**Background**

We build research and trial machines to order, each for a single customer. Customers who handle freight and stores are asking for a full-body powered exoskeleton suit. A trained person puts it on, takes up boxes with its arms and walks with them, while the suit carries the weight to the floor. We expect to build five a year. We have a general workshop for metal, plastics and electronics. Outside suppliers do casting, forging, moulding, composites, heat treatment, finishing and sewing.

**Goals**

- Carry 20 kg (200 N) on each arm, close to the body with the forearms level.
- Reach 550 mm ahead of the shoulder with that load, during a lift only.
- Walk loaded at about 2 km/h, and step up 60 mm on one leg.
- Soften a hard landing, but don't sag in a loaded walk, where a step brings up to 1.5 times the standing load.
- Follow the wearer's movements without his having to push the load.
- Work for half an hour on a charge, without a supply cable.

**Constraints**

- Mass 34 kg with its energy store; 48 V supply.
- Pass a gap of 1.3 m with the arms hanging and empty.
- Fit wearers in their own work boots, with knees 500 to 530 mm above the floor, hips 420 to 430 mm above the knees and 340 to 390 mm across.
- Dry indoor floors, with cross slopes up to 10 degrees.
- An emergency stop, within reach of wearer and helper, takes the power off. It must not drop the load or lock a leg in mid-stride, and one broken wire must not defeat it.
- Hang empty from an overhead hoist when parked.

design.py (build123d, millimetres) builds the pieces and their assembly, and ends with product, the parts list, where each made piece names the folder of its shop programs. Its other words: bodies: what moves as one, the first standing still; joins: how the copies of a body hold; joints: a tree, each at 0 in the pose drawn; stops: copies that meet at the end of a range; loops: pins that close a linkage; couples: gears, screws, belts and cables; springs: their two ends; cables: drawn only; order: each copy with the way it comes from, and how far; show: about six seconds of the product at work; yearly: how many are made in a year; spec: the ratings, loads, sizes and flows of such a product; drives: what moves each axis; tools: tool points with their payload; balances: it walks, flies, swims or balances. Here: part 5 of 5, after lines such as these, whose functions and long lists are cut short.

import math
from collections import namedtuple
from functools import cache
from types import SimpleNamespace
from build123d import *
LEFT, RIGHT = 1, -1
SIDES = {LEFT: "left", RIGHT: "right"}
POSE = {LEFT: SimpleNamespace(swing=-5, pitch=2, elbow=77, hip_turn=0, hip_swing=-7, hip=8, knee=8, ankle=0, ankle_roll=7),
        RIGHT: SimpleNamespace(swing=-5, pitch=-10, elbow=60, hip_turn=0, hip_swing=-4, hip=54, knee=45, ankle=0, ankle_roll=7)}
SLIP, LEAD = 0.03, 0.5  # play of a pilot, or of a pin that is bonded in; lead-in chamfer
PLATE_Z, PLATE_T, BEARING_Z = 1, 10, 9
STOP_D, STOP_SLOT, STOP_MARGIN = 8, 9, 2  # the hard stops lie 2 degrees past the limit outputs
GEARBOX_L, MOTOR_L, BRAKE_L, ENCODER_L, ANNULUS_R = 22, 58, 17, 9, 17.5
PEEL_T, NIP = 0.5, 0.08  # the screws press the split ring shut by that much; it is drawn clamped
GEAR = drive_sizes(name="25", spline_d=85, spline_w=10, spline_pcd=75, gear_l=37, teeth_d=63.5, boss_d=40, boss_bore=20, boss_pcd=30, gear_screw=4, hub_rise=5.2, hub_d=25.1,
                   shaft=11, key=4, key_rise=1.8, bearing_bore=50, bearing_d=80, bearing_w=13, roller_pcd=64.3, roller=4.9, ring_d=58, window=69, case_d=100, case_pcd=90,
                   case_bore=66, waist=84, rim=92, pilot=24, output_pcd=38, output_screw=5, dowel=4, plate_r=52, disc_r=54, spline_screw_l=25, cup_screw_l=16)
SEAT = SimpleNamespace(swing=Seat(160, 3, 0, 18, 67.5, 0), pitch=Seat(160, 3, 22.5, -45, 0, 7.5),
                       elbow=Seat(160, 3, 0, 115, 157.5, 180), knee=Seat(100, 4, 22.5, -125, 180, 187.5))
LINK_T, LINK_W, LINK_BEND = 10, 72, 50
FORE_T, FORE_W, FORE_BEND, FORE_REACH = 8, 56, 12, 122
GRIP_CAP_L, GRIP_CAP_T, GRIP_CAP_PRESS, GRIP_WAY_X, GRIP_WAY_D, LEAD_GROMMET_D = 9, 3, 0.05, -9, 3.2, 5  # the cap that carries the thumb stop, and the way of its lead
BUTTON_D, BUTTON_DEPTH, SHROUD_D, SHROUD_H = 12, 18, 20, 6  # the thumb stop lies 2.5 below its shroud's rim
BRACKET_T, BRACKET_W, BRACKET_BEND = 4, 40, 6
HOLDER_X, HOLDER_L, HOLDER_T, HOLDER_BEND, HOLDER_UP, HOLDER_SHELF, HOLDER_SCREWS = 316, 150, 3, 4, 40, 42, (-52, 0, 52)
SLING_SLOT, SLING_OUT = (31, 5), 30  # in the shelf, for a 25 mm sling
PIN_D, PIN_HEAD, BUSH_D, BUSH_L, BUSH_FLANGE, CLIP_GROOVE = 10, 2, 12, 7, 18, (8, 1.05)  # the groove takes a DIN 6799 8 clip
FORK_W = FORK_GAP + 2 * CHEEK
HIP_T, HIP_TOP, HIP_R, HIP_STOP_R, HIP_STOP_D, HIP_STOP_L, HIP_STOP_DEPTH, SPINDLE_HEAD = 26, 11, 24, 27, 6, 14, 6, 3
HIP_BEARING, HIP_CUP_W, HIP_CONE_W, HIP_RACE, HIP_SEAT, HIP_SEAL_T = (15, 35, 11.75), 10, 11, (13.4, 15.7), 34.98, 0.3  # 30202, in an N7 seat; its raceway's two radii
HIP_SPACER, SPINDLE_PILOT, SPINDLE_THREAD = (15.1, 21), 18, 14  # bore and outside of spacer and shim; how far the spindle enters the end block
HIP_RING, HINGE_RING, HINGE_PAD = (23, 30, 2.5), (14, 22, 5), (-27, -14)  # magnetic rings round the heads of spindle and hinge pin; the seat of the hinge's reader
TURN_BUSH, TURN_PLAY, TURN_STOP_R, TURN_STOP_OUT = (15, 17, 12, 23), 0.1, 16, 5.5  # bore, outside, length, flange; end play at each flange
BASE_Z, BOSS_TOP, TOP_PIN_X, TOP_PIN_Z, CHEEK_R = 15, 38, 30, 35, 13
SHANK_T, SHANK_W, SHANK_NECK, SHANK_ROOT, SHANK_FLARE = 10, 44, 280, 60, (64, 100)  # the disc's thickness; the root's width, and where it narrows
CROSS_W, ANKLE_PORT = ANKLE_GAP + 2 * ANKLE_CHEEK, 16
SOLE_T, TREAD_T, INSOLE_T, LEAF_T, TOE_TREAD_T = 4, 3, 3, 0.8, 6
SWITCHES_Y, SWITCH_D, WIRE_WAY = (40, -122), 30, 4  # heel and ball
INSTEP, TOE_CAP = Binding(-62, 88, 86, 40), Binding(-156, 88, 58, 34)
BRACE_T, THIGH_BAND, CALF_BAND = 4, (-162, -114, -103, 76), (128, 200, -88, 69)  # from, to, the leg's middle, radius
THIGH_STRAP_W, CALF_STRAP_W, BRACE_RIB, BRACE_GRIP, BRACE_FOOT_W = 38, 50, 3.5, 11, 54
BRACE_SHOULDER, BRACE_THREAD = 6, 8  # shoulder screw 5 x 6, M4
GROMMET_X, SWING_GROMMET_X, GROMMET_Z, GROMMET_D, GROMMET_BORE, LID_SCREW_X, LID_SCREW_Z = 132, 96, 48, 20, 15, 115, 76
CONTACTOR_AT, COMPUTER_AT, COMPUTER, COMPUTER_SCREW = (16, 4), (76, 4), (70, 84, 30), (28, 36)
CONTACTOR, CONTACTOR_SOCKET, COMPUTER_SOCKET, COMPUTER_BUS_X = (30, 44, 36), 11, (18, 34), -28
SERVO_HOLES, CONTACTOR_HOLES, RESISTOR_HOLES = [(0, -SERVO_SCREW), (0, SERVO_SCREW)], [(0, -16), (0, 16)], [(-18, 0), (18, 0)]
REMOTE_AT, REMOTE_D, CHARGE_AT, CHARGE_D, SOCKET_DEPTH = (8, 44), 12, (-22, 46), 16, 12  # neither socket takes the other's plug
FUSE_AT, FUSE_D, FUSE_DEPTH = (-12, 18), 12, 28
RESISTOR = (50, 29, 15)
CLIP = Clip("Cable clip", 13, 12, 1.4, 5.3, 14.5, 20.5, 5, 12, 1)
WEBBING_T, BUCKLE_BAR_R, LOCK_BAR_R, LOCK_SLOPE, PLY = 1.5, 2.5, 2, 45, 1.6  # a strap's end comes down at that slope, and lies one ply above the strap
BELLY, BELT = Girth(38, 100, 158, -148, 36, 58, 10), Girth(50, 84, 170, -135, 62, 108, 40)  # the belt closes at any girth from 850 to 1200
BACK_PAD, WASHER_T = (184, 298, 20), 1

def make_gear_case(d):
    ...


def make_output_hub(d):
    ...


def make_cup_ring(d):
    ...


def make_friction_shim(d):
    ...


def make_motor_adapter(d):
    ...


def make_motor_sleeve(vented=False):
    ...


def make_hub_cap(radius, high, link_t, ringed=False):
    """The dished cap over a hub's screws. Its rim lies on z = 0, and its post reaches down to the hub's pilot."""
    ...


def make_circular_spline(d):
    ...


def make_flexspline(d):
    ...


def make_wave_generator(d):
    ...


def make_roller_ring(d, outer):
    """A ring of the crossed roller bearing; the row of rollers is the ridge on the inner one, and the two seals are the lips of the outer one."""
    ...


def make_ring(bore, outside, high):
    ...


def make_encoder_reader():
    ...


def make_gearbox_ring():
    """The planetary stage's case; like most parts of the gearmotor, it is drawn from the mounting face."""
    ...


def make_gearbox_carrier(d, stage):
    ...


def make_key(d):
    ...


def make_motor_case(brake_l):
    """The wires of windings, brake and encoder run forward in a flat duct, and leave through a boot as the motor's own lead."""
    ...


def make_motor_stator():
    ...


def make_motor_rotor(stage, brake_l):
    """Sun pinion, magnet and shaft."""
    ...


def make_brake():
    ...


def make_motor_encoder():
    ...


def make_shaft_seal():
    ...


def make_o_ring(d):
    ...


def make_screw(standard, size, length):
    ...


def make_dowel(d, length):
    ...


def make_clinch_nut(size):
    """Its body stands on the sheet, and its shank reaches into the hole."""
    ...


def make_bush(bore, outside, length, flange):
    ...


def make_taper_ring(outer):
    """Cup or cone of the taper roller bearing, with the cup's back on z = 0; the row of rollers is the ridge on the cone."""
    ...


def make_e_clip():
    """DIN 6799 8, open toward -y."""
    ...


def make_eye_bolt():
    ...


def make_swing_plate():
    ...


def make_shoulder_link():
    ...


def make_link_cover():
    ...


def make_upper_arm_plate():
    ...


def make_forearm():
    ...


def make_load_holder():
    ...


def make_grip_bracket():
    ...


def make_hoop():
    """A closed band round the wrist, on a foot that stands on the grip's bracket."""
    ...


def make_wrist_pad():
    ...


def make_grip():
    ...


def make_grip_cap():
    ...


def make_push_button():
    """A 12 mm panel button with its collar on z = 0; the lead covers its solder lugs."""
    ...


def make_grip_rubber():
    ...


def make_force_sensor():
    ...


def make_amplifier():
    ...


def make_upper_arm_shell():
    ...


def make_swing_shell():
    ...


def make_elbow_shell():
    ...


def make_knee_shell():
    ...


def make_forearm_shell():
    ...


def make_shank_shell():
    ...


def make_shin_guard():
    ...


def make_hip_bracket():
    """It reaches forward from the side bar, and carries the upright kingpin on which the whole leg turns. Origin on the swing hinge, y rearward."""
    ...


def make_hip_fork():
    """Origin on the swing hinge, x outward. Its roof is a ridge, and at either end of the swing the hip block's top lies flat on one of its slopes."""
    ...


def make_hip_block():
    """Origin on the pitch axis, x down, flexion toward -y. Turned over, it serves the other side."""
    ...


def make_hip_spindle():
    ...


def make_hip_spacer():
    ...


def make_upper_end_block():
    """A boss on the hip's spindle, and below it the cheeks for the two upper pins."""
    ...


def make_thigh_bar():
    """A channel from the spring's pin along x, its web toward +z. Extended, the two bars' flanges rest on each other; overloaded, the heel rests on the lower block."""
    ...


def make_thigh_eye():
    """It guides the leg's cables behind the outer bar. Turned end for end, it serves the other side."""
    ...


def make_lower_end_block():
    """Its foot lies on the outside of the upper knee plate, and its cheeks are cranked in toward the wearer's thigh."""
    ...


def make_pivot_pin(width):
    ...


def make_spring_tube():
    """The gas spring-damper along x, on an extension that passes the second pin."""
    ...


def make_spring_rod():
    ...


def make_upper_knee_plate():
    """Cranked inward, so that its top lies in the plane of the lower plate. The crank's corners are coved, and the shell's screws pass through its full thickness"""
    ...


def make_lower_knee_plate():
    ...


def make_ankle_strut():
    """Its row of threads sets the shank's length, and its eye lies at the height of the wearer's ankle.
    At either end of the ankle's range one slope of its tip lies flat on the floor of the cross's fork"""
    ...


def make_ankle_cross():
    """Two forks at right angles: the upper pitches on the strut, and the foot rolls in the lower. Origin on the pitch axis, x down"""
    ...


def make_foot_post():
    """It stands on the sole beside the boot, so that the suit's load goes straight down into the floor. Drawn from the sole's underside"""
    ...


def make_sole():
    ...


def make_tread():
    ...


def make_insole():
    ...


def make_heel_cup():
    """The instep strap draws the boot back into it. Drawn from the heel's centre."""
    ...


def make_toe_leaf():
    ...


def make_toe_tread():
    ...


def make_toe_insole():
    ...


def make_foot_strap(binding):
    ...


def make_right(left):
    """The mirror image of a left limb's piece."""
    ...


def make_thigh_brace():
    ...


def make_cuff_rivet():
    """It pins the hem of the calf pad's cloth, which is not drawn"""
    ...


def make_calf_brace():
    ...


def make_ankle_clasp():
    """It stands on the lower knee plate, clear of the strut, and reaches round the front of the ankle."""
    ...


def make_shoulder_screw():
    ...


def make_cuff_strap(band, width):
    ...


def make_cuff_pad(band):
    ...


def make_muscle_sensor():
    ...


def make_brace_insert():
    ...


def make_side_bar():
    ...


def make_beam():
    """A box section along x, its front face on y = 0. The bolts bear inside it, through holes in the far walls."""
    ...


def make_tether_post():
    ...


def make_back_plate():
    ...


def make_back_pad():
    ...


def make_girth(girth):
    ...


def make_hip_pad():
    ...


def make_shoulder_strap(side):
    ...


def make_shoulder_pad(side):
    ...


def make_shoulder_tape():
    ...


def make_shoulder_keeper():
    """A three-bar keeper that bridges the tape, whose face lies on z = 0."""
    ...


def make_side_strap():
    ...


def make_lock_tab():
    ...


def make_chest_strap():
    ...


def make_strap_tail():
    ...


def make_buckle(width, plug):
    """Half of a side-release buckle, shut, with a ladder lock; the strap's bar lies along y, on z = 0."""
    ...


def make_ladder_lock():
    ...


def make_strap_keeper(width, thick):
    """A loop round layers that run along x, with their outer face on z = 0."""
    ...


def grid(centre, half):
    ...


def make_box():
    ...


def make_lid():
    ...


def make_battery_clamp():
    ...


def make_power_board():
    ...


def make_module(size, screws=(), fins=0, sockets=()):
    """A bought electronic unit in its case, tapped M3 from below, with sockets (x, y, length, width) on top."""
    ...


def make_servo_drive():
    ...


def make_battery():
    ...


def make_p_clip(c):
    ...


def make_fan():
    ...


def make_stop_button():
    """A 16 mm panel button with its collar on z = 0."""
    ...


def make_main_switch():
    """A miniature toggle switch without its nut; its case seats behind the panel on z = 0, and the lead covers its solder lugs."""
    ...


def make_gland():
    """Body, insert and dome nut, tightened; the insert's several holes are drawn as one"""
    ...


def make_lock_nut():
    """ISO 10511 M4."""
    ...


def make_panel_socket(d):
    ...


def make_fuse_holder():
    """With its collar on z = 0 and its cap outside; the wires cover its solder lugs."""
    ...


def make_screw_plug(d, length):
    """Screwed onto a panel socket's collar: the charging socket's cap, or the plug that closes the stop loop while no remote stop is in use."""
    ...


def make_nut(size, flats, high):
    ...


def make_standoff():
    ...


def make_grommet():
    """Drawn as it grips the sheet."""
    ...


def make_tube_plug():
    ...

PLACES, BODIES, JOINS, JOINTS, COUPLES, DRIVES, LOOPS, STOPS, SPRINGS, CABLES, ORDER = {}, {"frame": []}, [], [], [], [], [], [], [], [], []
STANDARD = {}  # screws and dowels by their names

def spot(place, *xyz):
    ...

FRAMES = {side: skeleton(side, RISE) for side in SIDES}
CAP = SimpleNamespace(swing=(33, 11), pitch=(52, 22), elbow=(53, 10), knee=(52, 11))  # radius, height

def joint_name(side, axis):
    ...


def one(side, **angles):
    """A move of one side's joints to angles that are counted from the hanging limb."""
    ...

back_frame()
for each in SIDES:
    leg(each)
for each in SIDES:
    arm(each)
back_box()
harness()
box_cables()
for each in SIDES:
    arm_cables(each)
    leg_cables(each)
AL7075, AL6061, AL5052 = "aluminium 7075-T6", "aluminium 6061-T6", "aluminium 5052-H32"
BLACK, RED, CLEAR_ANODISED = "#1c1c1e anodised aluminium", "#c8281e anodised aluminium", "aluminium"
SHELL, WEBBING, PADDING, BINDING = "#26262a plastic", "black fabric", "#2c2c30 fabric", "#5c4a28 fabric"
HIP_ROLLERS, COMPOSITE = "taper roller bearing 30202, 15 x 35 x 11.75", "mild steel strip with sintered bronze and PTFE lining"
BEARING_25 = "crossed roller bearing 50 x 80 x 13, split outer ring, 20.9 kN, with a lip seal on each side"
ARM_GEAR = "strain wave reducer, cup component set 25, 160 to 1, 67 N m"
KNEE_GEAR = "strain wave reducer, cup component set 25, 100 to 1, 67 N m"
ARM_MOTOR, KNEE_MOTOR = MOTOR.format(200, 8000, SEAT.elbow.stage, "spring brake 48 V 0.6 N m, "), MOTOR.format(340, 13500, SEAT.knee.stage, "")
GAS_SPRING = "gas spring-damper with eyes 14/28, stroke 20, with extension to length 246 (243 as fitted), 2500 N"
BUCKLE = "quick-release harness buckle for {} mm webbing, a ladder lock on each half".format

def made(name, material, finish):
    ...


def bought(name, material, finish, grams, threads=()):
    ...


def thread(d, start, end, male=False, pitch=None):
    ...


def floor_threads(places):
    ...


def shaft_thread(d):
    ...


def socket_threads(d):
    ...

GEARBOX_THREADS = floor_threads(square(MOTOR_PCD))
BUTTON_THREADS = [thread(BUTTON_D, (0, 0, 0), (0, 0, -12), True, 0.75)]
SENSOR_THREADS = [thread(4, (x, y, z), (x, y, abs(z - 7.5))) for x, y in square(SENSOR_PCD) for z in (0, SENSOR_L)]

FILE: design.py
PIECES = {
    "Gear case 25": made("Gear case 25", AL7075, BLACK),
    "Output hub 25": made("Output hub 25", AL7075, CLEAR_ANODISED),
    "Cup ring 25": made("Cup ring 25", "spring steel", "bright steel"),
    "Friction shim 25": bought("diamond-coated friction shim 20 x 40 x 0.15, 8 holes", "spring steel", "nickel", 1),
    "Motor adapter 25": made("Motor adapter 25", AL7075, BLACK),
    "Output bearing 25 outer ring": bought(BEARING_25, "bearing steel", "ground steel", 157),
    "Output bearing 25 inner ring": bought(BEARING_25, "bearing steel", "ground steel", 113),
    "Inner bearing shim": bought("laminated shim 50 x 58, layers of 0.05", "stainless steel", "stainless steel", 2.6),
    "Outer bearing shim": bought("laminated shim 70 x 80, layers of 0.05", "stainless steel", "stainless steel", 4.5),
    "Encoder ring 25": bought("magnetic encoder ring 58, absolute 18 bit", "stainless steel", "blackened steel", 44),
    "Case O ring 25": bought("O-ring 85 x 1.5 NBR", "rubber NBR", "black rubber", 0.6),
    "Key 4x10": bought("parallel key DIN6885 A 4 x 4 x 10, steel C45", "steel C45", "bright steel", 1.15),
    "Motor sleeve": made("Motor sleeve", AL6061, RED),
    "Vented motor sleeve": made("Vented motor sleeve", AL6061, RED),
    "Arm circular spline": bought(ARM_GEAR, "cast iron", "grey steel", 210),
    "Arm flexspline": bought(ARM_GEAR, "alloy steel", "bright steel", 85),
    "Arm wave generator": bought(ARM_GEAR, "bearing steel", "bright steel", 125),
    "Arm gearbox ring": bought(ARM_MOTOR, "steel", "bright steel", 85, GEARBOX_THREADS),
    "Arm gearbox carrier": bought(ARM_MOTOR, "steel", "bright steel", 55, shaft_thread(GEAR)),
    "Arm motor case": bought(ARM_MOTOR, "aluminium", "black paint", 45),
    "Arm motor stator": bought(ARM_MOTOR, "laminated steel and copper", "copper", 195),
    "Arm motor rotor": bought(ARM_MOTOR, "steel with neodymium magnets", "nickel", 85),
    "Arm motor encoder": bought(ARM_MOTOR, "pa6", "black plastic", 12),
    "Arm brake": bought(ARM_MOTOR, "mild steel S235", "zinc steel", 75),
    "Arm brake disc": bought(ARM_MOTOR, "aluminium with linings", "black plastic", 6),
    "Knee circular spline": bought(KNEE_GEAR, "cast iron", "grey steel", 210),
    "Knee flexspline": bought(KNEE_GEAR, "alloy steel", "bright steel", 85),
    "Knee wave generator": bought(KNEE_GEAR, "bearing steel", "bright steel", 125),
    "Knee gearbox ring": bought(KNEE_MOTOR, "steel", "bright steel", 85, GEARBOX_THREADS),
    "Knee gearbox carrier": bought(KNEE_MOTOR, "steel", "bright steel", 55, shaft_thread(GEAR)),
    "Knee motor case": bought(KNEE_MOTOR, "aluminium", "black paint", 45),
    "Knee motor stator": bought(KNEE_MOTOR, "laminated steel and copper", "copper", 195),
    "Knee motor rotor": bought(KNEE_MOTOR, "steel with neodymium magnets", "nickel", 85),
    "Knee motor encoder": bought(KNEE_MOTOR, "pa6", "black plastic", 12),
    "Shaft seal": bought("radial shaft seal G 18 x 26 x 4 NBR", "rubber NBR", "black rubber", 2),
    "End washer": bought("large washer 3.2 x 15 x 1", "mild steel S235", "zinc steel", 1.3),
    "Encoder reader": bought("magnetic encoder reader, absolute 18 bit, two limit outputs, 5 V 0.1 A, with lead and keyed plug", "pa6", "green plastic", 3),
    "Swing plate": made("Swing plate", AL7075, BLACK),
    "Shoulder link": made("Shoulder link", AL6061, RED),
    "Upper arm plate": made("Upper arm plate", AL7075, RED),
    "Forearm": made("Forearm", AL5052, RED),
    "Load holder": made("Load holder", AL5052, RED),
    "Grip bracket": made("Grip bracket", AL5052, RED),
    "Hand hoop": made("Hand hoop", "PA12", "#c8281e paint"),
    "Wrist pad": made("Wrist pad", "foam", PADDING),
    "Grip": made("Grip", AL6061, RED),
    "Grip cap": made("Grip cap", AL6061, BLACK),
    "Link cover": made("Link cover", "PA12", SHELL),
    "Swing cap": made("Swing cap", "PA12", "#b01e1e paint"),
    "Shoulder cap": made("Shoulder cap", "PA12", SHELL),
    "Elbow cap": made("Elbow cap", "PA12", SHELL),
    "Knee cap": made("Knee cap", "PA12", SHELL),
    "Swing shell": made("Swing shell", "PA12", SHELL),
    "Elbow shell": made("Elbow shell", "PA12", SHELL),
    "Knee shell": made("Knee shell", "PA12", SHELL),
    "Left forearm shell": made("Left forearm shell", "PA12", SHELL),
    "Right forearm shell": made("Right forearm shell", "PA12", SHELL),
    "Shank shell": made("Shank shell", "PA12", SHELL),
    "Thigh cable eye": made("Thigh cable eye", "PA12", SHELL),
    "Left upper arm shell": made("Left upper arm shell", "PA12", SHELL),
    "Right upper arm shell": made("Right upper arm shell", "PA12", SHELL),
    "Left shin guard": made("Left shin guard", "PA12", SHELL),
    "Right shin guard": made("Right shin guard", "PA12", SHELL),
    "Left thigh brace": made("Left thigh brace", "PA12", SHELL),
    "Right thigh brace": made("Right thigh brace", "PA12", SHELL),
    "Left calf brace": made("Left calf brace", "PA12", SHELL),
    "Right calf brace": made("Right calf brace", "PA12", SHELL),
    "Left ankle clasp": made("Left ankle clasp", "PA12", SHELL),
    "Right ankle clasp": made("Right ankle clasp", "PA12", SHELL),
    "Hip bracket": made("Hip bracket", AL7075, BLACK),
    "Hip fork": made("Hip fork", AL7075, BLACK),
    "Hip block": made("Hip block", AL7075, BLACK),
    "Hip spindle": made("Hip spindle", "alloy steel 42CrMo4", "blackened steel"),
    "Hip spacer": made("Hip spacer", "stainless steel 303", "stainless steel"),
    "Upper end block": made("Upper end block", AL7075, BLACK),
    "Thigh bar": made("Thigh bar", AL7075, BLACK),
    "Lower end block": made("Lower end block", AL7075, RED),
    "Pivot pin": made("Pivot pin", "alloy steel 42CrMo4", "blackened steel"),
    "Ankle pin": made("Ankle pin", "alloy steel 42CrMo4", "blackened steel"),
    "Upper knee plate": made("Upper knee plate", AL7075, BLACK),
    "Lower knee plate": made("Lower knee plate", AL7075, BLACK),
    "Ankle strut": made("Ankle strut", AL7075, BLACK),
    "Ankle cross": made("Ankle cross", AL7075, BLACK),
    "Foot post": made("Foot post", AL7075, BLACK),
    "Left sole": made("Left sole", AL7075, BLACK),
    "Right sole": made("Right sole", AL7075, BLACK),
    "Tread": made("Tread", "rubber", "black rubber"),
    "Insole": made("Insole", "rubber", "black rubber"),
    "Heel cup": made("Heel cup", "PA12", SHELL),
    "Toe leaf": made("Toe leaf", "spring steel", "blackened steel") | {"flexible": True},
    "Toe tread": made("Toe tread", "rubber", "black rubber"),
    "Toe insole": made("Toe insole", "rubber", "black rubber"),
    "Instep strap": made("Instep strap", "fabric", BINDING),
    "Toe strap": made("Toe strap", "fabric", BINDING),
    "Thigh strap": made("Thigh strap", "fabric", WEBBING),
    "Calf strap": made("Calf strap", "fabric", WEBBING),
    "Thigh pad": made("Thigh pad", "foam", PADDING),
    "Calf pad": made("Calf pad", "foam", PADDING),
    "Side bar": made("Side bar", AL7075, BLACK),
    "Shoulder beam": made("Shoulder beam", AL6061, BLACK),
    "Tether post": made("Tether post", AL6061, BLACK),
    "Back plate": made("Back plate", AL6061, BLACK),
    "Back pad": made("Back pad", "foam", PADDING),
    "Hip pad": made("Hip pad", "foam", PADDING),
    "Left shoulder pad": made("Left shoulder pad", "foam", PADDING),
    "Right shoulder pad": made("Right shoulder pad", "foam", PADDING),
    "Left shoulder strap": made("Left shoulder strap", "fabric", PADDING),
    "Right shoulder strap": made("Right shoulder strap", "fabric", PADDING),
    "Shoulder tape": made("Shoulder tape", "fabric", WEBBING),
    "Waist belt": made("Waist belt", "fabric", WEBBING),
    "Belly strap": made("Belly strap", "fabric", WEBBING),
    "Side strap": made("Side strap", "fabric", WEBBING),
    "Lock tab": made("Lock tab", "fabric", WEBBING),
    "Chest strap": made("Chest strap", "fabric", WEBBING),
    "Strap tail": made("Strap tail", "fabric", WEBBING),
    "Back box": made("Back box", AL5052, "black paint"),
    "Box lid": made("Box lid", AL5052, "black paint"),
    "Battery clamp": made("Battery clamp", AL5052, "aluminium"),
    "Power board": made("Power board", "FR4", "green plastic"),
    "Grip rubber": bought("rubber handle grip, open at both ends, bore 26, 32 x 100", "rubber", "black rubber", 32),
    "Force sensor": bought("three-axis force sensor 200 N, 40 x 20, 5 V bridge, with lead and keyed plug", "aluminium", "aluminium", 55, SENSOR_THREADS),
    "Bridge amplifier": bought("three-channel bridge amplifier, CAN, 24 V 0.05 A, keyed sockets, two pairs wired through", "aluminium", "aluminium", 30),
    "Pivot bush": bought("flanged composite bush 10 x 12 x 7, flange 18", COMPOSITE, "tin-plated steel", 2.9),
    "Kingpin bush": bought("flanged composite bush 15 x 17 x 12, flange 23", COMPOSITE, "tin-plated steel", 6),
    "E clip": {"bought": "DIN6799 8"},
    "Hip bearing outer ring": bought(HIP_ROLLERS, "bearing steel 100Cr6", "ground steel", 20),
    "Hip bearing inner ring": bought(HIP_ROLLERS, "bearing steel 100Cr6", "ground steel", 34),
    "Hip seal": bought("sheet-steel sealing disc 15 x 34.6 x 0.3", "spring steel", "zinc steel", 1.8),
    "Hip shim": bought("spacer ring 15 x 21 x 2", "mild steel S235", "bright steel", 2.6),
    "Hip encoder ring": bought("magnetic encoder ring 23 x 30, absolute", "stainless steel", "blackened steel", 5.5),
    "Hinge encoder ring": bought("magnetic encoder ring 14 x 22, absolute", "stainless steel", "blackened steel", 8.5),
    "Gas spring tube": bought(GAS_SPRING, "mild steel S235", "black paint", 245),
    "Gas spring rod": bought(GAS_SPRING, "steel C35", "chrome", 180),
    "Foot switch": bought("force-sensing foot switch pad 30 x 3, 5 V, with lead and keyed plug", "pet", "grey plastic", 3),
    "Muscle sensor": bought("muscle hardness sensor pad 32, 5 V, with lead and keyed plug", "tpe", "black rubber", 10),
    "Brace insert": {"bought": "INSERT M4x8"},
    "Cuff rivet": bought("ribbed push-in rivet 3 x 4, head 6", "aluminium", "aluminium", 0.2),
    "Large washer M4": bought("large washer ISO7093 M4, 12 x 1", "mild steel S235", "zinc steel", 0.8),
    "Large washer M5": bought("large washer ISO7093 M5, 15 x 1", "mild steel S235", "zinc steel", 1.2),
    "Lock nut M4": {"bought": "ISO10511 M4"},
    "Clinch nut M3": {"bought": "CLINCH M3"},
    "Drive stop pin": bought("hardened dowel pin 8 m6 x 16, steel, ISO 8734", "hardened steel, 60 HRC", "ground steel", 6.3),
    "Hip stop pin": bought("hardened dowel pin 6 m6 x 14, steel, ISO 8734", "hardened steel, 60 HRC", "ground steel", 3.1),
    "Cable gland": bought("split cable gland M20 x 1.5 for leads with plugs, nylon, with slit multi-hole insert", "pa6", "black plastic", 13, [thread(20, (0, 0, 0), (0, 0, -8), True, 1.5)]),
    "Gland nut": bought("split gland locknut M20 x 1.5, nylon", "pa6", "black plastic", 2, [thread(20, (0, 0, 0), (0, 0, 6), False, 1.5)]),
    "Main switch": bought("miniature on-off switch with lever, single pole, 6 mm bush, 3 A", "brass", "nickel", 4.3, [thread(6, (0, 0, 0.5), (0, 0, 9), True, 0.75)]),
    "Switch nut": bought("panel nut M6 x 0.75", "brass", "nickel", 0.5, [thread(6, (0, 0, 0), (0, 0, 2), False, 0.75)]),
    "Cable clip": bought("nylon P-clip 13 mm, 12 wide, M5, black", "pa6", "black plastic", 1.43),
    "Washer M5": {"bought": "ISO7089 M5"},
    "Brace pivot": bought("shoulder screw 5 x 6, M4, 12.9", "alloy steel 12.9", "blackened steel", 3.4, [thread(4, (0, 0, 0), (0, 0, -BRACE_THREAD), True)]),
    "Eye bolt": bought("eye bolt M6, 75 kg, steel C15E, zinc-plated", "forged steel C15E", "zinc steel", 45, [thread(6, (0, 0, 0), (0, 0, -13), True)]),
    "Tube plug": bought("tube plug 60 x 30", "ldpe", "black plastic", 7),
    "Board standoff": {"bought": "STANDOFF M3x8"},
    "Grommet": bought("slit rubber grommet for a 20 mm hole, 20 x 15, 1.5 mm panel", "rubber", "black rubber", 1.8),
    "Lead grommet": bought("rubber sleeve grommet 3 x 5 x 4", "rubber", "black rubber", 0.06),
    "Servo drive": bought("servo drive module 48 V, 15 A, 30 A peak, CAN, brake output, safe torque off and brake control", "aluminium", "aluminium", 48, floor_threads(SERVO_HOLES)),
    "Knee servo drive": bought("servo drive module 48 V, 15 A, 30 A peak, CAN, safe torque off, dynamic braking relay with 3 x 1.5 ohm", "aluminium", "aluminium", 62, floor_threads(SERVO_HOLES)),
    "Control computer": bought("real-time computer with tilt sensor, sensor inputs, two CAN buses and two relay outputs under a watchdog, 48 V 8 W", "aluminium", "aluminium", 140, floor_threads(grid((0, 0), COMPUTER_SCREW))),
    "Contactor": bought("contactor 48 V DC 80 A with mirror contact, coil 24 V 2 W", "pa6", "grey plastic", 110, floor_threads(CONTACTOR_HOLES)),
    "Braking resistor": bought("braking resistor 15 ohm 50 W, 250 W for 5 s, aluminium case, with thermal switch", "aluminium", "brass", 42, floor_threads(RESISTOR_HOLES)),
    "Battery": bought("lithium-ion battery pack 48 V 10 Ah, 13S2P, 70 A, with fuse 60 A, protection board, thermistor and switch input", "cells in heat-shrink sleeve", "blue plastic", 1950),
    "Fan": bought("axial fan 60 x 60 x 15, 24 V 1.5 W, 28 m3/h", "pbt", "black plastic", 32),
    "Stop button": bought("latching mushroom stop switch, M16 bush, head 30, two normally closed contacts, 24 V 2 A", "pa6", "red plastic", 16, [thread(16, (0, 0, 0), (0, 0, -9.5), True, 1)]),
    "Stop button nut": bought("panel nut M16 x 1", "pa6", "grey plastic", 1.5, [thread(16, (0, 0, 0), (0, 0, 4), False, 1)]),
    "Thumb stop": bought("panel push button 12 mm, momentary, two normally closed contacts, 2 A", "stainless steel 304", "red plastic", 5.8, BUTTON_THREADS),
    "Start button": bought("start push button, 12 mm bush, normally open, 24 V 2 A", "stainless steel 304", "stainless steel", 5.8, BUTTON_THREADS),
    "Push button nut": bought("panel nut M12 x 0.75", "brass", "nickel", 1.1, [thread(BUTTON_D, (0, 0, 0), (0, 0, 3), False, 0.75)]),
    "Bridging plug": bought("keyed bridging plug M12, 4 contacts, 1 to 2 and 3 to 4", "zinc", "nickel", 9, [thread(12, (0, 0, 2), (0, 0, 7), False, 1)]),
    "Socket cap": bought("screw-on dust cap M16", "pa6", "black plastic", 2.5, [thread(CHARGE_D, (0, 0, 2), (0, 0, 7), False, 1)]),
    "Charge socket": bought("keyed round panel socket GX16, 2 female contacts, 125 V 7 A", "zinc", "nickel", 12, socket_threads(CHARGE_D)),
    "Charge socket nut": bought("thin panel nut M16 x 1", "brass", "nickel", 1.4, [thread(CHARGE_D, (0, 0, 0), (0, 0, 2), False, 1)]),
    "Charge fuse": bought("panel fuse holder M12 with ceramic fuse 5 x 20, 5 A, 125 V DC", "pa6", "black plastic", 6, [thread(FUSE_D, (0, 0, 0), (0, 0, -10), True, 1)]),
    "Panel socket": bought("keyed round panel socket M12, 4 contacts, 60 V 5 A", "zinc", "nickel", 7, socket_threads(REMOTE_D)),
    "Socket nut": bought("panel nut M12 x 1", "brass", "nickel", 1.5, [thread(12, (0, 0, 0), (0, 0, 2.5), False, 1)]),
    "Buckle 38 plug": bought(BUCKLE(38), "pom", "black plastic", 6),
    "Buckle 38 socket": bought(BUCKLE(38), "pom", "black plastic", 6),
    "Buckle 50 plug": bought(BUCKLE(50), "pom", "black plastic", 10),
    "Buckle 50 socket": bought(BUCKLE(50), "pom", "black plastic", 10),
    "Ladder lock": bought("ladder lock for 38 mm webbing", "pom", "black plastic", 6),
    "Belt keeper": bought("keeper loop for 50 mm webbing", "pom", "black plastic", 4),
    "Shoulder keeper": bought("sew-on three-bar keeper for 38 mm webbing", "pom", "black plastic", 5),
    **{piece: {"bought": name} for piece, name in STANDARD.items()},
}


def copies(piece, shape):
    return [place * shape for place in PLACES[piece]]


def both(**angles):
    return one(LEFT, **angles) | one(RIGHT, **angles)


if __name__ == "__main__":
    assembly = Compound(children=[
        *copies("Shoulder beam", make_beam()),  # Shoulder beam
        *copies("Side bar", make_side_bar()),  # Side bar
        *copies("Cap screw M8x16", make_screw("ISO4762", 8, 16)),  # Cap screw M8x16
        *copies("Cable clip", make_p_clip(CLIP)),  # Cable clip
        *copies("Washer M5", make_ring(5.3, 10, WASHER_T)),  # Washer M5
        *copies("Button screw M5x12", make_screw("ISO7380", 5, 12)),  # Button screw M5x12
        *copies("Tube plug", make_tube_plug()),  # Tube plug
        *copies("Back plate", make_back_plate()),  # Back plate
        *copies("Upper knee plate", make_upper_knee_plate()),  # Upper knee plate
        *copies("Lower end block", make_lower_end_block()),  # Lower end block
        *copies("Cap screw M5x20", make_screw("ISO4762", 5, 20)),  # Cap screw M5x20
        *copies("Gear case 25", make_gear_case(GEAR)),  # Gear case 25
        *copies("Output bearing 25 outer ring", make_roller_ring(GEAR, True)),  # Output bearing 25 outer ring
        *copies("Output bearing 25 inner ring", make_roller_ring(GEAR, False)),  # Output bearing 25 inner ring
        *copies("Output hub 25", make_output_hub(GEAR)),  # Output hub 25
        *copies("Friction shim 25", make_friction_shim(GEAR)),  # Friction shim 25
        *copies("Knee flexspline", make_flexspline(GEAR)),  # Knee flexspline
        *copies("Cup ring 25", make_cup_ring(GEAR)),  # Cup ring 25
        *copies("Cap screw M4x16", make_screw("ISO4762", 4, 16)),  # Cap screw M4x16
        *copies("Knee circular spline", make_circular_spline(GEAR)),  # Knee circular spline
        *copies("Motor adapter 25", make_motor_adapter(GEAR)),  # Motor adapter 25
        *copies("Shaft seal", make_shaft_seal()),  # Shaft seal
        *copies("Knee gearbox ring", make_gearbox_ring()),  # Knee gearbox ring
        *copies("Knee gearbox carrier", make_gearbox_carrier(GEAR, SEAT.knee.stage)),  # Knee gearbox carrier
        *copies("Knee motor case", make_motor_case(0)),  # Knee motor case
        *copies("Knee motor stator", make_motor_stator()),  # Knee motor stator
        *copies("Knee motor rotor", make_motor_rotor(SEAT.knee.stage, 0)),  # Knee motor rotor
        *copies("Knee motor encoder", make_motor_encoder()),  # Knee motor encoder
        *copies("Cap screw M3x10", make_screw("ISO4762", 3, 10)),  # Cap screw M3x10
        *copies("Key 4x10", make_key(GEAR)),  # Key 4x10
        *copies("Knee wave generator", make_wave_generator(GEAR)),  # Knee wave generator
        *copies("End washer", make_ring(3.2, 15, 1)),  # End washer

        *copies("Cap screw M3x8", make_screw("ISO4762", 3, 8)),  # Cap screw M3x8
        *copies("Case O ring 25", make_o_ring(GEAR)),  # Case O ring 25
        *copies("Cap screw M4x25", make_screw("ISO4762", 4, 25)),  # Cap screw M4x25
        *copies("Motor sleeve", make_motor_sleeve()),  # Motor sleeve
        *copies("Button screw M2.5x4", make_screw("ISO7380", 2.5, 4)),  # Button screw M2.5x4
        *copies("Encoder ring 25", make_ring(GEAR.bearing_bore + SLIP, GEAR.ring_d, BEARING_Z - PEEL_T)),  # Encoder ring 25
        *copies("Inner bearing shim", make_ring(GEAR.bearing_bore + 0.1, GEAR.ring_d, PEEL_T)),  # Inner bearing shim
        *copies("Outer bearing shim", make_ring(GEAR.window + 1, GEAR.bearing_d - 0.1, PEEL_T)),  # Outer bearing shim
        *copies("Dowel 4x12", make_dowel(4, 12)),  # Dowel 4x12
        *copies("Drive stop pin", make_dowel(STOP_D, 16)),  # Drive stop pin
        *copies("Encoder reader", make_encoder_reader()),  # Encoder reader
        *copies("Cap screw M2.5x6", make_screw("ISO4762", 2.5, 6)),  # Cap screw M2.5x6
        *copies("Thigh bar", make_thigh_bar()),  # Thigh bar
        *copies("Pivot bush", make_bush(PIN_D, BUSH_D, BUSH_L, BUSH_FLANGE)),  # Pivot bush
        *copies("Kingpin bush", make_bush(TURN_BUSH[0] + SLIP, *TURN_BUSH[1:])),  # Kingpin bush
        *copies("Gas spring tube", make_spring_tube()),  # Gas spring tube
        *copies("Gas spring rod", make_spring_rod()),  # Gas spring rod
        *copies("Pivot pin", make_pivot_pin(FORK_W)),  # Pivot pin
        *copies("Ankle pin", make_pivot_pin(CROSS_W)),  # Ankle pin
        *copies("E clip", make_e_clip()),  # E clip
        *copies("Upper end block", make_upper_end_block()),  # Upper end block
        *copies("Hip stop pin", make_dowel(HIP_STOP_D, HIP_STOP_L)),  # Hip stop pin
        *copies("Thigh cable eye", make_thigh_eye()),  # Thigh cable eye
        *copies("Button screw M3x6", make_screw("ISO7380", 3, 6)),  # Button screw M3x6
        *copies("Knee shell", make_knee_shell()),  # Knee shell
        *copies("Tapping screw 2.9x16", make_screw("TAPPING", 2.9, 16)),  # Tapping screw 2.9x16
        *copies("Lower knee plate", make_lower_knee_plate()),  # Lower knee plate
        *copies("Button screw M5x20", make_screw("ISO7380", 5, 20)),  # Button screw M5x20
        *copies("Button screw M5x30", make_screw("ISO7380", 5, 30)),  # Button screw M5x30
        *copies("Ankle strut", make_ankle_strut()),  # Ankle strut
        *copies("Ankle cross", make_ankle_cross()),  # Ankle cross
        *copies("Foot post", make_foot_post()),  # Foot post
        *copies("Countersunk screw M4x12", make_screw("ISO10642", 4, 12)),  # Countersunk screw M4x12
        *copies("Left ankle clasp", make_ankle_clasp()),  # Left ankle clasp
        *copies("Left shin guard", make_shin_guard()),  # Left shin guard
        *copies("Shank shell", make_shank_shell()),  # Shank shell
        *copies("Button screw M4x12", make_screw("ISO7380", 4, 12)),  # Button screw M4x12
        *copies("Left sole", make_sole()),  # Left sole
        *copies("Tread", make_tread()),  # Tread
        *copies("Insole", make_insole()),  # Insole
        *copies("Heel cup", make_heel_cup()),  # Heel cup
        *copies("Toe leaf", make_toe_leaf()),  # Toe leaf
        *copies("Toe tread", make_toe_tread()),  # Toe tread
        *copies("Toe insole", make_toe_insole()),  # Toe insole
        *copies("Instep strap", make_foot_strap(INSTEP)),  # Instep strap
        *copies("Toe strap", make_foot_strap(TOE_CAP)),  # Toe strap
        *copies("Foot switch", make_ring(4, SWITCH_D, INSOLE_T)),  # Foot switch
        *copies("Button screw M5x16", make_screw("ISO7380", 5, 16)),  # Button screw M5x16
        *copies("Cap screw M5x18", make_screw("ISO4762", 5, 18)),  # Cap screw M5x18
        *copies("Knee cap", make_hub_cap(*CAP.knee, SHANK_T)),  # Knee cap
        *copies("Cap screw M4x20", make_screw("ISO4762", 4, 20)),  # Cap screw M4x20
        *copies("Left calf brace", make_calf_brace()),  # Left calf brace
        *copies("Large washer M5", make_ring(5.3, 15, WASHER_T)),  # Large washer M5
        *copies("Calf pad", make_cuff_pad(CALF_BAND)),  # Calf pad
        *copies("Calf strap", make_cuff_strap(CALF_BAND, CALF_STRAP_W)),  # Calf strap
        *copies("Left thigh brace", make_thigh_brace()),  # Left thigh brace
        *copies("Thigh pad", make_cuff_pad(THIGH_BAND)),  # Thigh pad
        *copies("Thigh strap", make_cuff_strap(THIGH_BAND, THIGH_STRAP_W)),  # Thigh strap
        *copies("Muscle sensor", make_muscle_sensor()),  # Muscle sensor
        *copies("Brace insert", make_brace_insert()),  # Brace insert
        *copies("Cuff rivet", make_cuff_rivet()),  # Cuff rivet
        *copies("Brace pivot", make_shoulder_screw()),  # Brace pivot
        *copies("Hip block", make_hip_block()),  # Hip block
        *copies("Hip bearing outer ring", make_taper_ring(True)),  # Hip bearing outer ring
        *copies("Hip bearing inner ring", make_taper_ring(False)),  # Hip bearing inner ring
        *copies("Hip seal", make_ring(HIP_SPACER[0], HIP_BEARING[1] - 0.4, HIP_SEAL_T)),  # Hip seal
        *copies("Hip spindle", make_hip_spindle()),  # Hip spindle
        *copies("Hip spacer", make_hip_spacer()),  # Hip spacer
        *copies("Hip shim", make_ring(*HIP_SPACER, BASE_Z - HIP_T / 2)),  # Hip shim
        *copies("Hip encoder ring", make_ring(HIP_RING[0] + SLIP, *HIP_RING[1:])),  # Hip encoder ring
        *copies("Hinge encoder ring", make_ring(HINGE_RING[0] + 0.1, *HINGE_RING[1:])),  # Hinge encoder ring
        *copies("Hip bracket", make_hip_bracket()),  # Hip bracket
        *copies("Hip fork", make_hip_fork()),  # Hip fork
        *copies("Cap screw M8x30", make_screw("ISO4762", 8, 30)),  # Cap screw M8x30
        *copies("Right ankle clasp", make_right(make_ankle_clasp())),  # Right ankle clasp
        *copies("Right shin guard", make_right(make_shin_guard())),  # Right shin guard
        *copies("Right sole", make_right(make_sole())),  # Right sole
        *copies("Right calf brace", make_right(make_calf_brace())),  # Right calf brace
        *copies("Right thigh brace", make_right(make_thigh_brace())),  # Right thigh brace
        *copies("Swing plate", make_swing_plate()),  # Swing plate
        *copies("Arm flexspline", make_flexspline(GEAR)),  # Arm flexspline
        *copies("Arm circular spline", make_circular_spline(GEAR)),  # Arm circular spline
        *copies("Arm gearbox ring", make_gearbox_ring()),  # Arm gearbox ring
        *copies("Arm gearbox carrier", make_gearbox_carrier(GEAR, SEAT.elbow.stage)),  # Arm gearbox carrier
        *copies("Arm motor case", make_motor_case(BRAKE_L)),  # Arm motor case
        *copies("Arm motor stator", make_motor_stator()),  # Arm motor stator
        *copies("Arm motor rotor", make_motor_rotor(SEAT.elbow.stage, BRAKE_L)),  # Arm motor rotor
        *copies("Arm motor encoder", make_motor_encoder()),  # Arm motor encoder
        *copies("Arm brake", make_brake()),  # Arm brake
        *copies("Arm brake disc", make_ring(6, 32, 2.6)),  # Arm brake disc
        *copies("Arm wave generator", make_wave_generator(GEAR)),  # Arm wave generator
        *copies("Dowel 5x12", make_dowel(5, 12)),  # Dowel 5x12
        *copies("Swing shell", make_swing_shell()),  # Swing shell
        *copies("Shoulder link", make_shoulder_link()),  # Shoulder link
        *copies("Link cover", make_link_cover()),  # Link cover
        *copies("Button screw M3x16", make_screw("ISO7380", 3, 16)),  # Button screw M3x16
        *copies("Swing cap", make_hub_cap(*CAP.swing, LINK_T, ringed=True)),  # Swing cap
        *copies("Upper arm plate", make_upper_arm_plate()),  # Upper arm plate
        *copies("Vented motor sleeve", make_motor_sleeve(vented=True)),  # Vented motor sleeve
        *copies("Left upper arm shell", make_upper_arm_shell()),  # Left upper arm shell
        *copies("Elbow shell", make_elbow_shell()),  # Elbow shell
        *copies("Forearm", make_forearm()),  # Forearm
        *copies("Bridge amplifier", make_amplifier()),  # Bridge amplifier
        *copies("Left forearm shell", make_forearm_shell()),  # Left forearm shell
        *copies("Right forearm shell", make_right(make_forearm_shell())),  # Right forearm shell
        *copies("Load holder", make_load_holder()),  # Load holder
        *copies("Button screw M6x12", make_screw("ISO7380", 6, 12)),  # Button screw M6x12
        *copies("Button screw M8x16", make_screw("ISO7380", 8, 16)),  # Button screw M8x16
        *copies("Grip bracket", make_grip_bracket()),  # Grip bracket
        *copies("Lead grommet", make_ring(3, LEAD_GROMMET_D + 0.08, BRACKET_T)),  # Lead grommet
        *copies("Force sensor", make_force_sensor()),  # Force sensor
        *copies("Button screw M4x10", make_screw("ISO7380", 4, 10)),  # Button screw M4x10
        *copies("Grip", make_grip()),  # Grip
        *copies("Button screw M8x20", make_screw("ISO7380", 8, 20)),  # Button screw M8x20
        *copies("Grip rubber", make_grip_rubber()),  # Grip rubber
        *copies("Grip cap", make_grip_cap()),  # Grip cap
        *copies("Thumb stop", make_push_button()),  # Thumb stop
        *copies("Push button nut", make_nut(BUTTON_D, 14, 3)),  # Push button nut
        *copies("Hand hoop", make_hoop()),  # Hand hoop
        *copies("Wrist pad", make_wrist_pad()),  # Wrist pad
        *copies("Large washer M4", make_ring(4.3, 12, WASHER_T)),  # Large washer M4
        *copies("Button screw M4x8", make_screw("ISO7380", 4, 8)),  # Button screw M4x8
        *copies("Countersunk screw M4x14", make_screw("ISO10642", 4, 14)),  # Countersunk screw M4x14
        *copies("Elbow cap", make_hub_cap(*CAP.elbow, FORE_T)),  # Elbow cap
        *copies("Shoulder cap", make_hub_cap(*CAP.pitch, LINK_T, ringed=True)),  # Shoulder cap
        *copies("Cap screw M4x35", make_screw("ISO4762", 4, 35)),  # Cap screw M4x35
        *copies("Cap screw M6x12", make_screw("ISO4762", 6, 12)),  # Cap screw M6x12
        *copies("Tether post", make_tether_post()),  # Tether post
        *copies("Cap screw M6x16", make_screw("ISO4762", 6, 16)),  # Cap screw M6x16
        *copies("Eye bolt", make_eye_bolt()),  # Eye bolt
        *copies("Right upper arm shell", make_right(make_upper_arm_shell())),  # Right upper arm shell
        *copies("Back box", make_box()),  # Back box
        *copies("Board standoff", make_standoff()),  # Board standoff
        *copies("Clinch nut M3", make_clinch_nut(3)),  # Clinch nut M3
        *copies("Cable gland", make_gland()),  # Cable gland
        *copies("Gland nut", make_nut(GROMMET_D, 26, 6)),  # Gland nut
        *copies("Grommet", make_grommet()),  # Grommet
        *copies("Servo drive", make_servo_drive()),  # Servo drive
        *copies("Knee servo drive", make_servo_drive()),  # Knee servo drive
        *copies("Control computer", make_module(COMPUTER, grid((0, 0), COMPUTER_SCREW), 9, [(x, y, 22, 10) for x, y in grid((0, 0), COMPUTER_SOCKET)] + [(COMPUTER_BUS_X, 0, 8, 16)])),  # Control computer
        *copies("Contactor", make_module(CONTACTOR, CONTACTOR_HOLES, 0, [(0, way * CONTACTOR_SOCKET, 12, 10) for way in (1, -1)])),  # Contactor
        *copies("Power board", make_power_board()),  # Power board
        *copies("Braking resistor", make_module(RESISTOR, RESISTOR_HOLES)),  # Braking resistor
        *copies("Stop button", make_stop_button()),  # Stop button
        *copies("Stop button nut", make_nut(16, 19, 4)),  # Stop button nut
        *copies("Panel socket", make_panel_socket(REMOTE_D)),  # Panel socket
        *copies("Charge socket", make_panel_socket(CHARGE_D)),  # Charge socket
        *copies("Charge socket nut", make_nut(CHARGE_D, 18, 2)),  # Charge socket nut
        *copies("Charge fuse", make_fuse_holder()),  # Charge fuse
        *copies("Socket nut", make_nut(12, 15, 2.5)),  # Socket nut
        *copies("Bridging plug", make_screw_plug(REMOTE_D, 24)),  # Bridging plug
        *copies("Socket cap", make_screw_plug(CHARGE_D, 12)),  # Socket cap
        *copies("Start button", make_push_button()),  # Start button
        *copies("Main switch", make_main_switch()),  # Main switch
        *copies("Switch nut", make_nut(6, 8, 2)),  # Switch nut
        *copies("Battery", make_battery()),  # Battery
        *copies("Battery clamp", make_battery_clamp()),  # Battery clamp
        *copies("Button screw M3x5", make_screw("ISO7380", 3, 5)),  # Button screw M3x5
        *copies("Cap screw M5x12", make_screw("ISO4762", 5, 12)),  # Cap screw M5x12
        *copies("Box lid", make_lid()),  # Box lid
        *copies("Fan", make_fan()),  # Fan
        *copies("Lock nut M4", make_lock_nut()),  # Lock nut M4
        *copies("Buckle 38 plug", make_buckle(38, True)),  # Buckle 38 plug
        *copies("Buckle 38 socket", make_buckle(38, False)),  # Buckle 38 socket
        *copies("Buckle 50 plug", make_buckle(50, True)),  # Buckle 50 plug
        *copies("Buckle 50 socket", make_buckle(50, False)),  # Buckle 50 socket
        *copies("Left shoulder strap", make_shoulder_strap(LEFT)),  # Left shoulder strap
        *copies("Right shoulder strap", make_shoulder_strap(RIGHT)),  # Right shoulder strap
        *copies("Shoulder tape", make_shoulder_tape()),  # Shoulder tape
        *copies("Left shoulder pad", make_shoulder_pad(LEFT)),  # Left shoulder pad
        *copies("Right shoulder pad", make_shoulder_pad(RIGHT)),  # Right shoulder pad
        *copies("Belly strap", make_girth(BELLY)),  # Belly strap
        *copies("Waist belt", make_girth(BELT)),  # Waist belt
        *copies("Hip pad", make_hip_pad()),  # Hip pad
        *copies("Side strap", make_side_strap()),  # Side strap
        *copies("Ladder lock", make_ladder_lock()),  # Ladder lock
        *copies("Lock tab", make_lock_tab()),  # Lock tab
        *copies("Belt keeper", make_strap_keeper(BELT.width, WEBBING_T + PLY)),  # Belt keeper
        *copies("Shoulder keeper", make_shoulder_keeper()),  # Shoulder keeper
        *copies("Chest strap", make_chest_strap()),  # Chest strap
        *copies("Back pad", make_back_pad()),  # Back pad
        *copies("Strap tail", make_strap_tail()),  # Strap tail
    ])

# Rails
#   48 V battery   13S2P lithium pack, 70 A, with its own 60 A fuse and protection, which the main switch turns on and off through a 2.5 mm lead;
#                  8 mm twin lead (6 mm2) to the power board's XT60 plug; charged through the M16 socket (1 plus, 2 minus), behind a 5 A fuse in its plus wire
#   48 V motors    through the contactor (80 A) to eight branches, each with a 15 A fuse, an XT30 plug (15 A, 30 A peak) and a 5 mm twin lead (1.5 mm2).
#                  The drives' supply limits are 6 A on the arms and 12 A at the knees, 60 A in all.
#                  A comparator switches the braking resistor in at 58 V and out at 56.8 V, behind fuse F2 5 A
#   48 V logic     fuse F1 3 A, ahead of the contactor: computer (0.2 A), the drives' logic (0.3 A) and brake outputs (0.7 A), precharge
#   24 V 0.6 A     converter U1 on the power board: fan 0.06 A, and behind fuse F3 0.4 A the contactor coil 0.08 A, relays and enable inputs 0.1 A, two bridge amplifiers 0.1 A
#   5 V 1.5 A      from the computer: encoder readers, muscle sensors, foot switches
# Loads
#   8 motors       one servo drive each (15 A, 30 A peak; arm motors take 4.5 A and knee motors 7.5 A, or 14 and 21 A for 2 s);
#                  each motor's own 6 mm lead carries phases, brake and motor encoder to its drive's socket
#   6 arm brakes   48 V 0.12 A from their drive's brake output; their springs close them without the enable pair or without the battery, and the arms hold the load
#   2 knees        no brake: without the enable pair or the battery each drive's relay puts 1.5 ohm in every winding, which damps the knee by about 1 N m for each degree a second
#   12 readers     the angle of each drive, and the swing and pitch of each hip, one 3 mm lead each to the computer.
#                  From them it keeps forearm, hoop and grip clear of the thigh, which it counts with its whole turn and the 62 mm of its linkage's side travel
#   2 grips        force sensor and thumb stop, a lead each to the bridge amplifier; from there one 4 mm lead with 24 V, CAN and both stop pairs to the power board
#   2 muscle sensors and 4 foot switches: one lead a sensor and one a foot, to the computer's inputs
#   stop loops     two, each through its own contact in the remote stop (M12 socket: A on 1 and 2, B on 3 and 4; or its bridging plug), the stop button and both thumb stops.
#                  A brings 24 V, also through the braking resistor's thermal switch, to force-guided relay K1; B brings 0 V to K2. Each relay holds itself.
#                  The enable pair and the contactor's coil lie between the two, so either loop, or the computer's watchdog, takes the torque off all drives and opens the contactor.
#                  A short from A to B or 0 V, or from B to 24 V, blows F3. Any other leaves one loop working, and the relay that stays up bars the next start.
#                  The computer reads both loops and the start button, and lets K1 go if the loops differ or the button sticks
#   start          the start button feeds K3 through the contactor's mirror contact and the break contacts of K1 and K2; K3 sets both,
#                  K4 precharges the motor rail, and the computer closes the contactor
#   drive bus      one 3 mm lead along the eight drives: 48 V logic, enable pair and CAN
#   fan, braking resistor, computer, contactor coil and start button: one lead each from the power board
product = {
    "name": "Full-body powered exoskeleton suit",
    "yearly": 5,
    "pieces": PIECES,
    "bodies": BODIES,
    "joins": JOINS,
    "joints": JOINTS,
    "loops": LOOPS,
    "stops": STOPS,
    "springs": SPRINGS,
    "couples": COUPLES,
    "drives": DRIVES,
    "tools": [{"on": f"Load holder-{k}", "at": spot(FRAMES[side].fore, HOLDER_X, side * FORE_W / 2, SLING_OUT), "payload_kg": 20} for k, side in enumerate(SIDES, 1)],
    "balances": True,  # it walks, but only the wearer balances it; off duty it hangs from its eye bolts
    "cables": CABLES,
    "order": ORDER,
    "show": [{"move": both(swing=4, pitch=20, elbow=25) | one(RIGHT, hip=14, knee=14), "seconds": 1.3},
             {"move": both(pitch=15, elbow=115), "seconds": 1.2},
             {"move": both(swing=35, pitch=75, elbow=60) | one(LEFT, hip_turn=20, hip_swing=3, hip=60, knee=75, ankle=15, ankle_roll=-3), "seconds": 1.5},
             {"move": one(LEFT, **vars(POSE[LEFT])) | both(swing=4, pitch=0, elbow=90) | {"left thigh spring": 10}, "seconds": 1.2},
             {"move": one(LEFT, **vars(POSE[LEFT])) | {joint_name(RIGHT, axis): 0 for axis in ("swing", "pitch", "elbow", "hip", "knee")} | {"left thigh spring": 0}, "seconds": 1}],
    "spec": {"grams": 34000, "volts": 48, "loads": [{"on": f"Load holder-{k}", "newtons": 200, "way": [0, 0, -1]} for k in (1, 2)]},
}
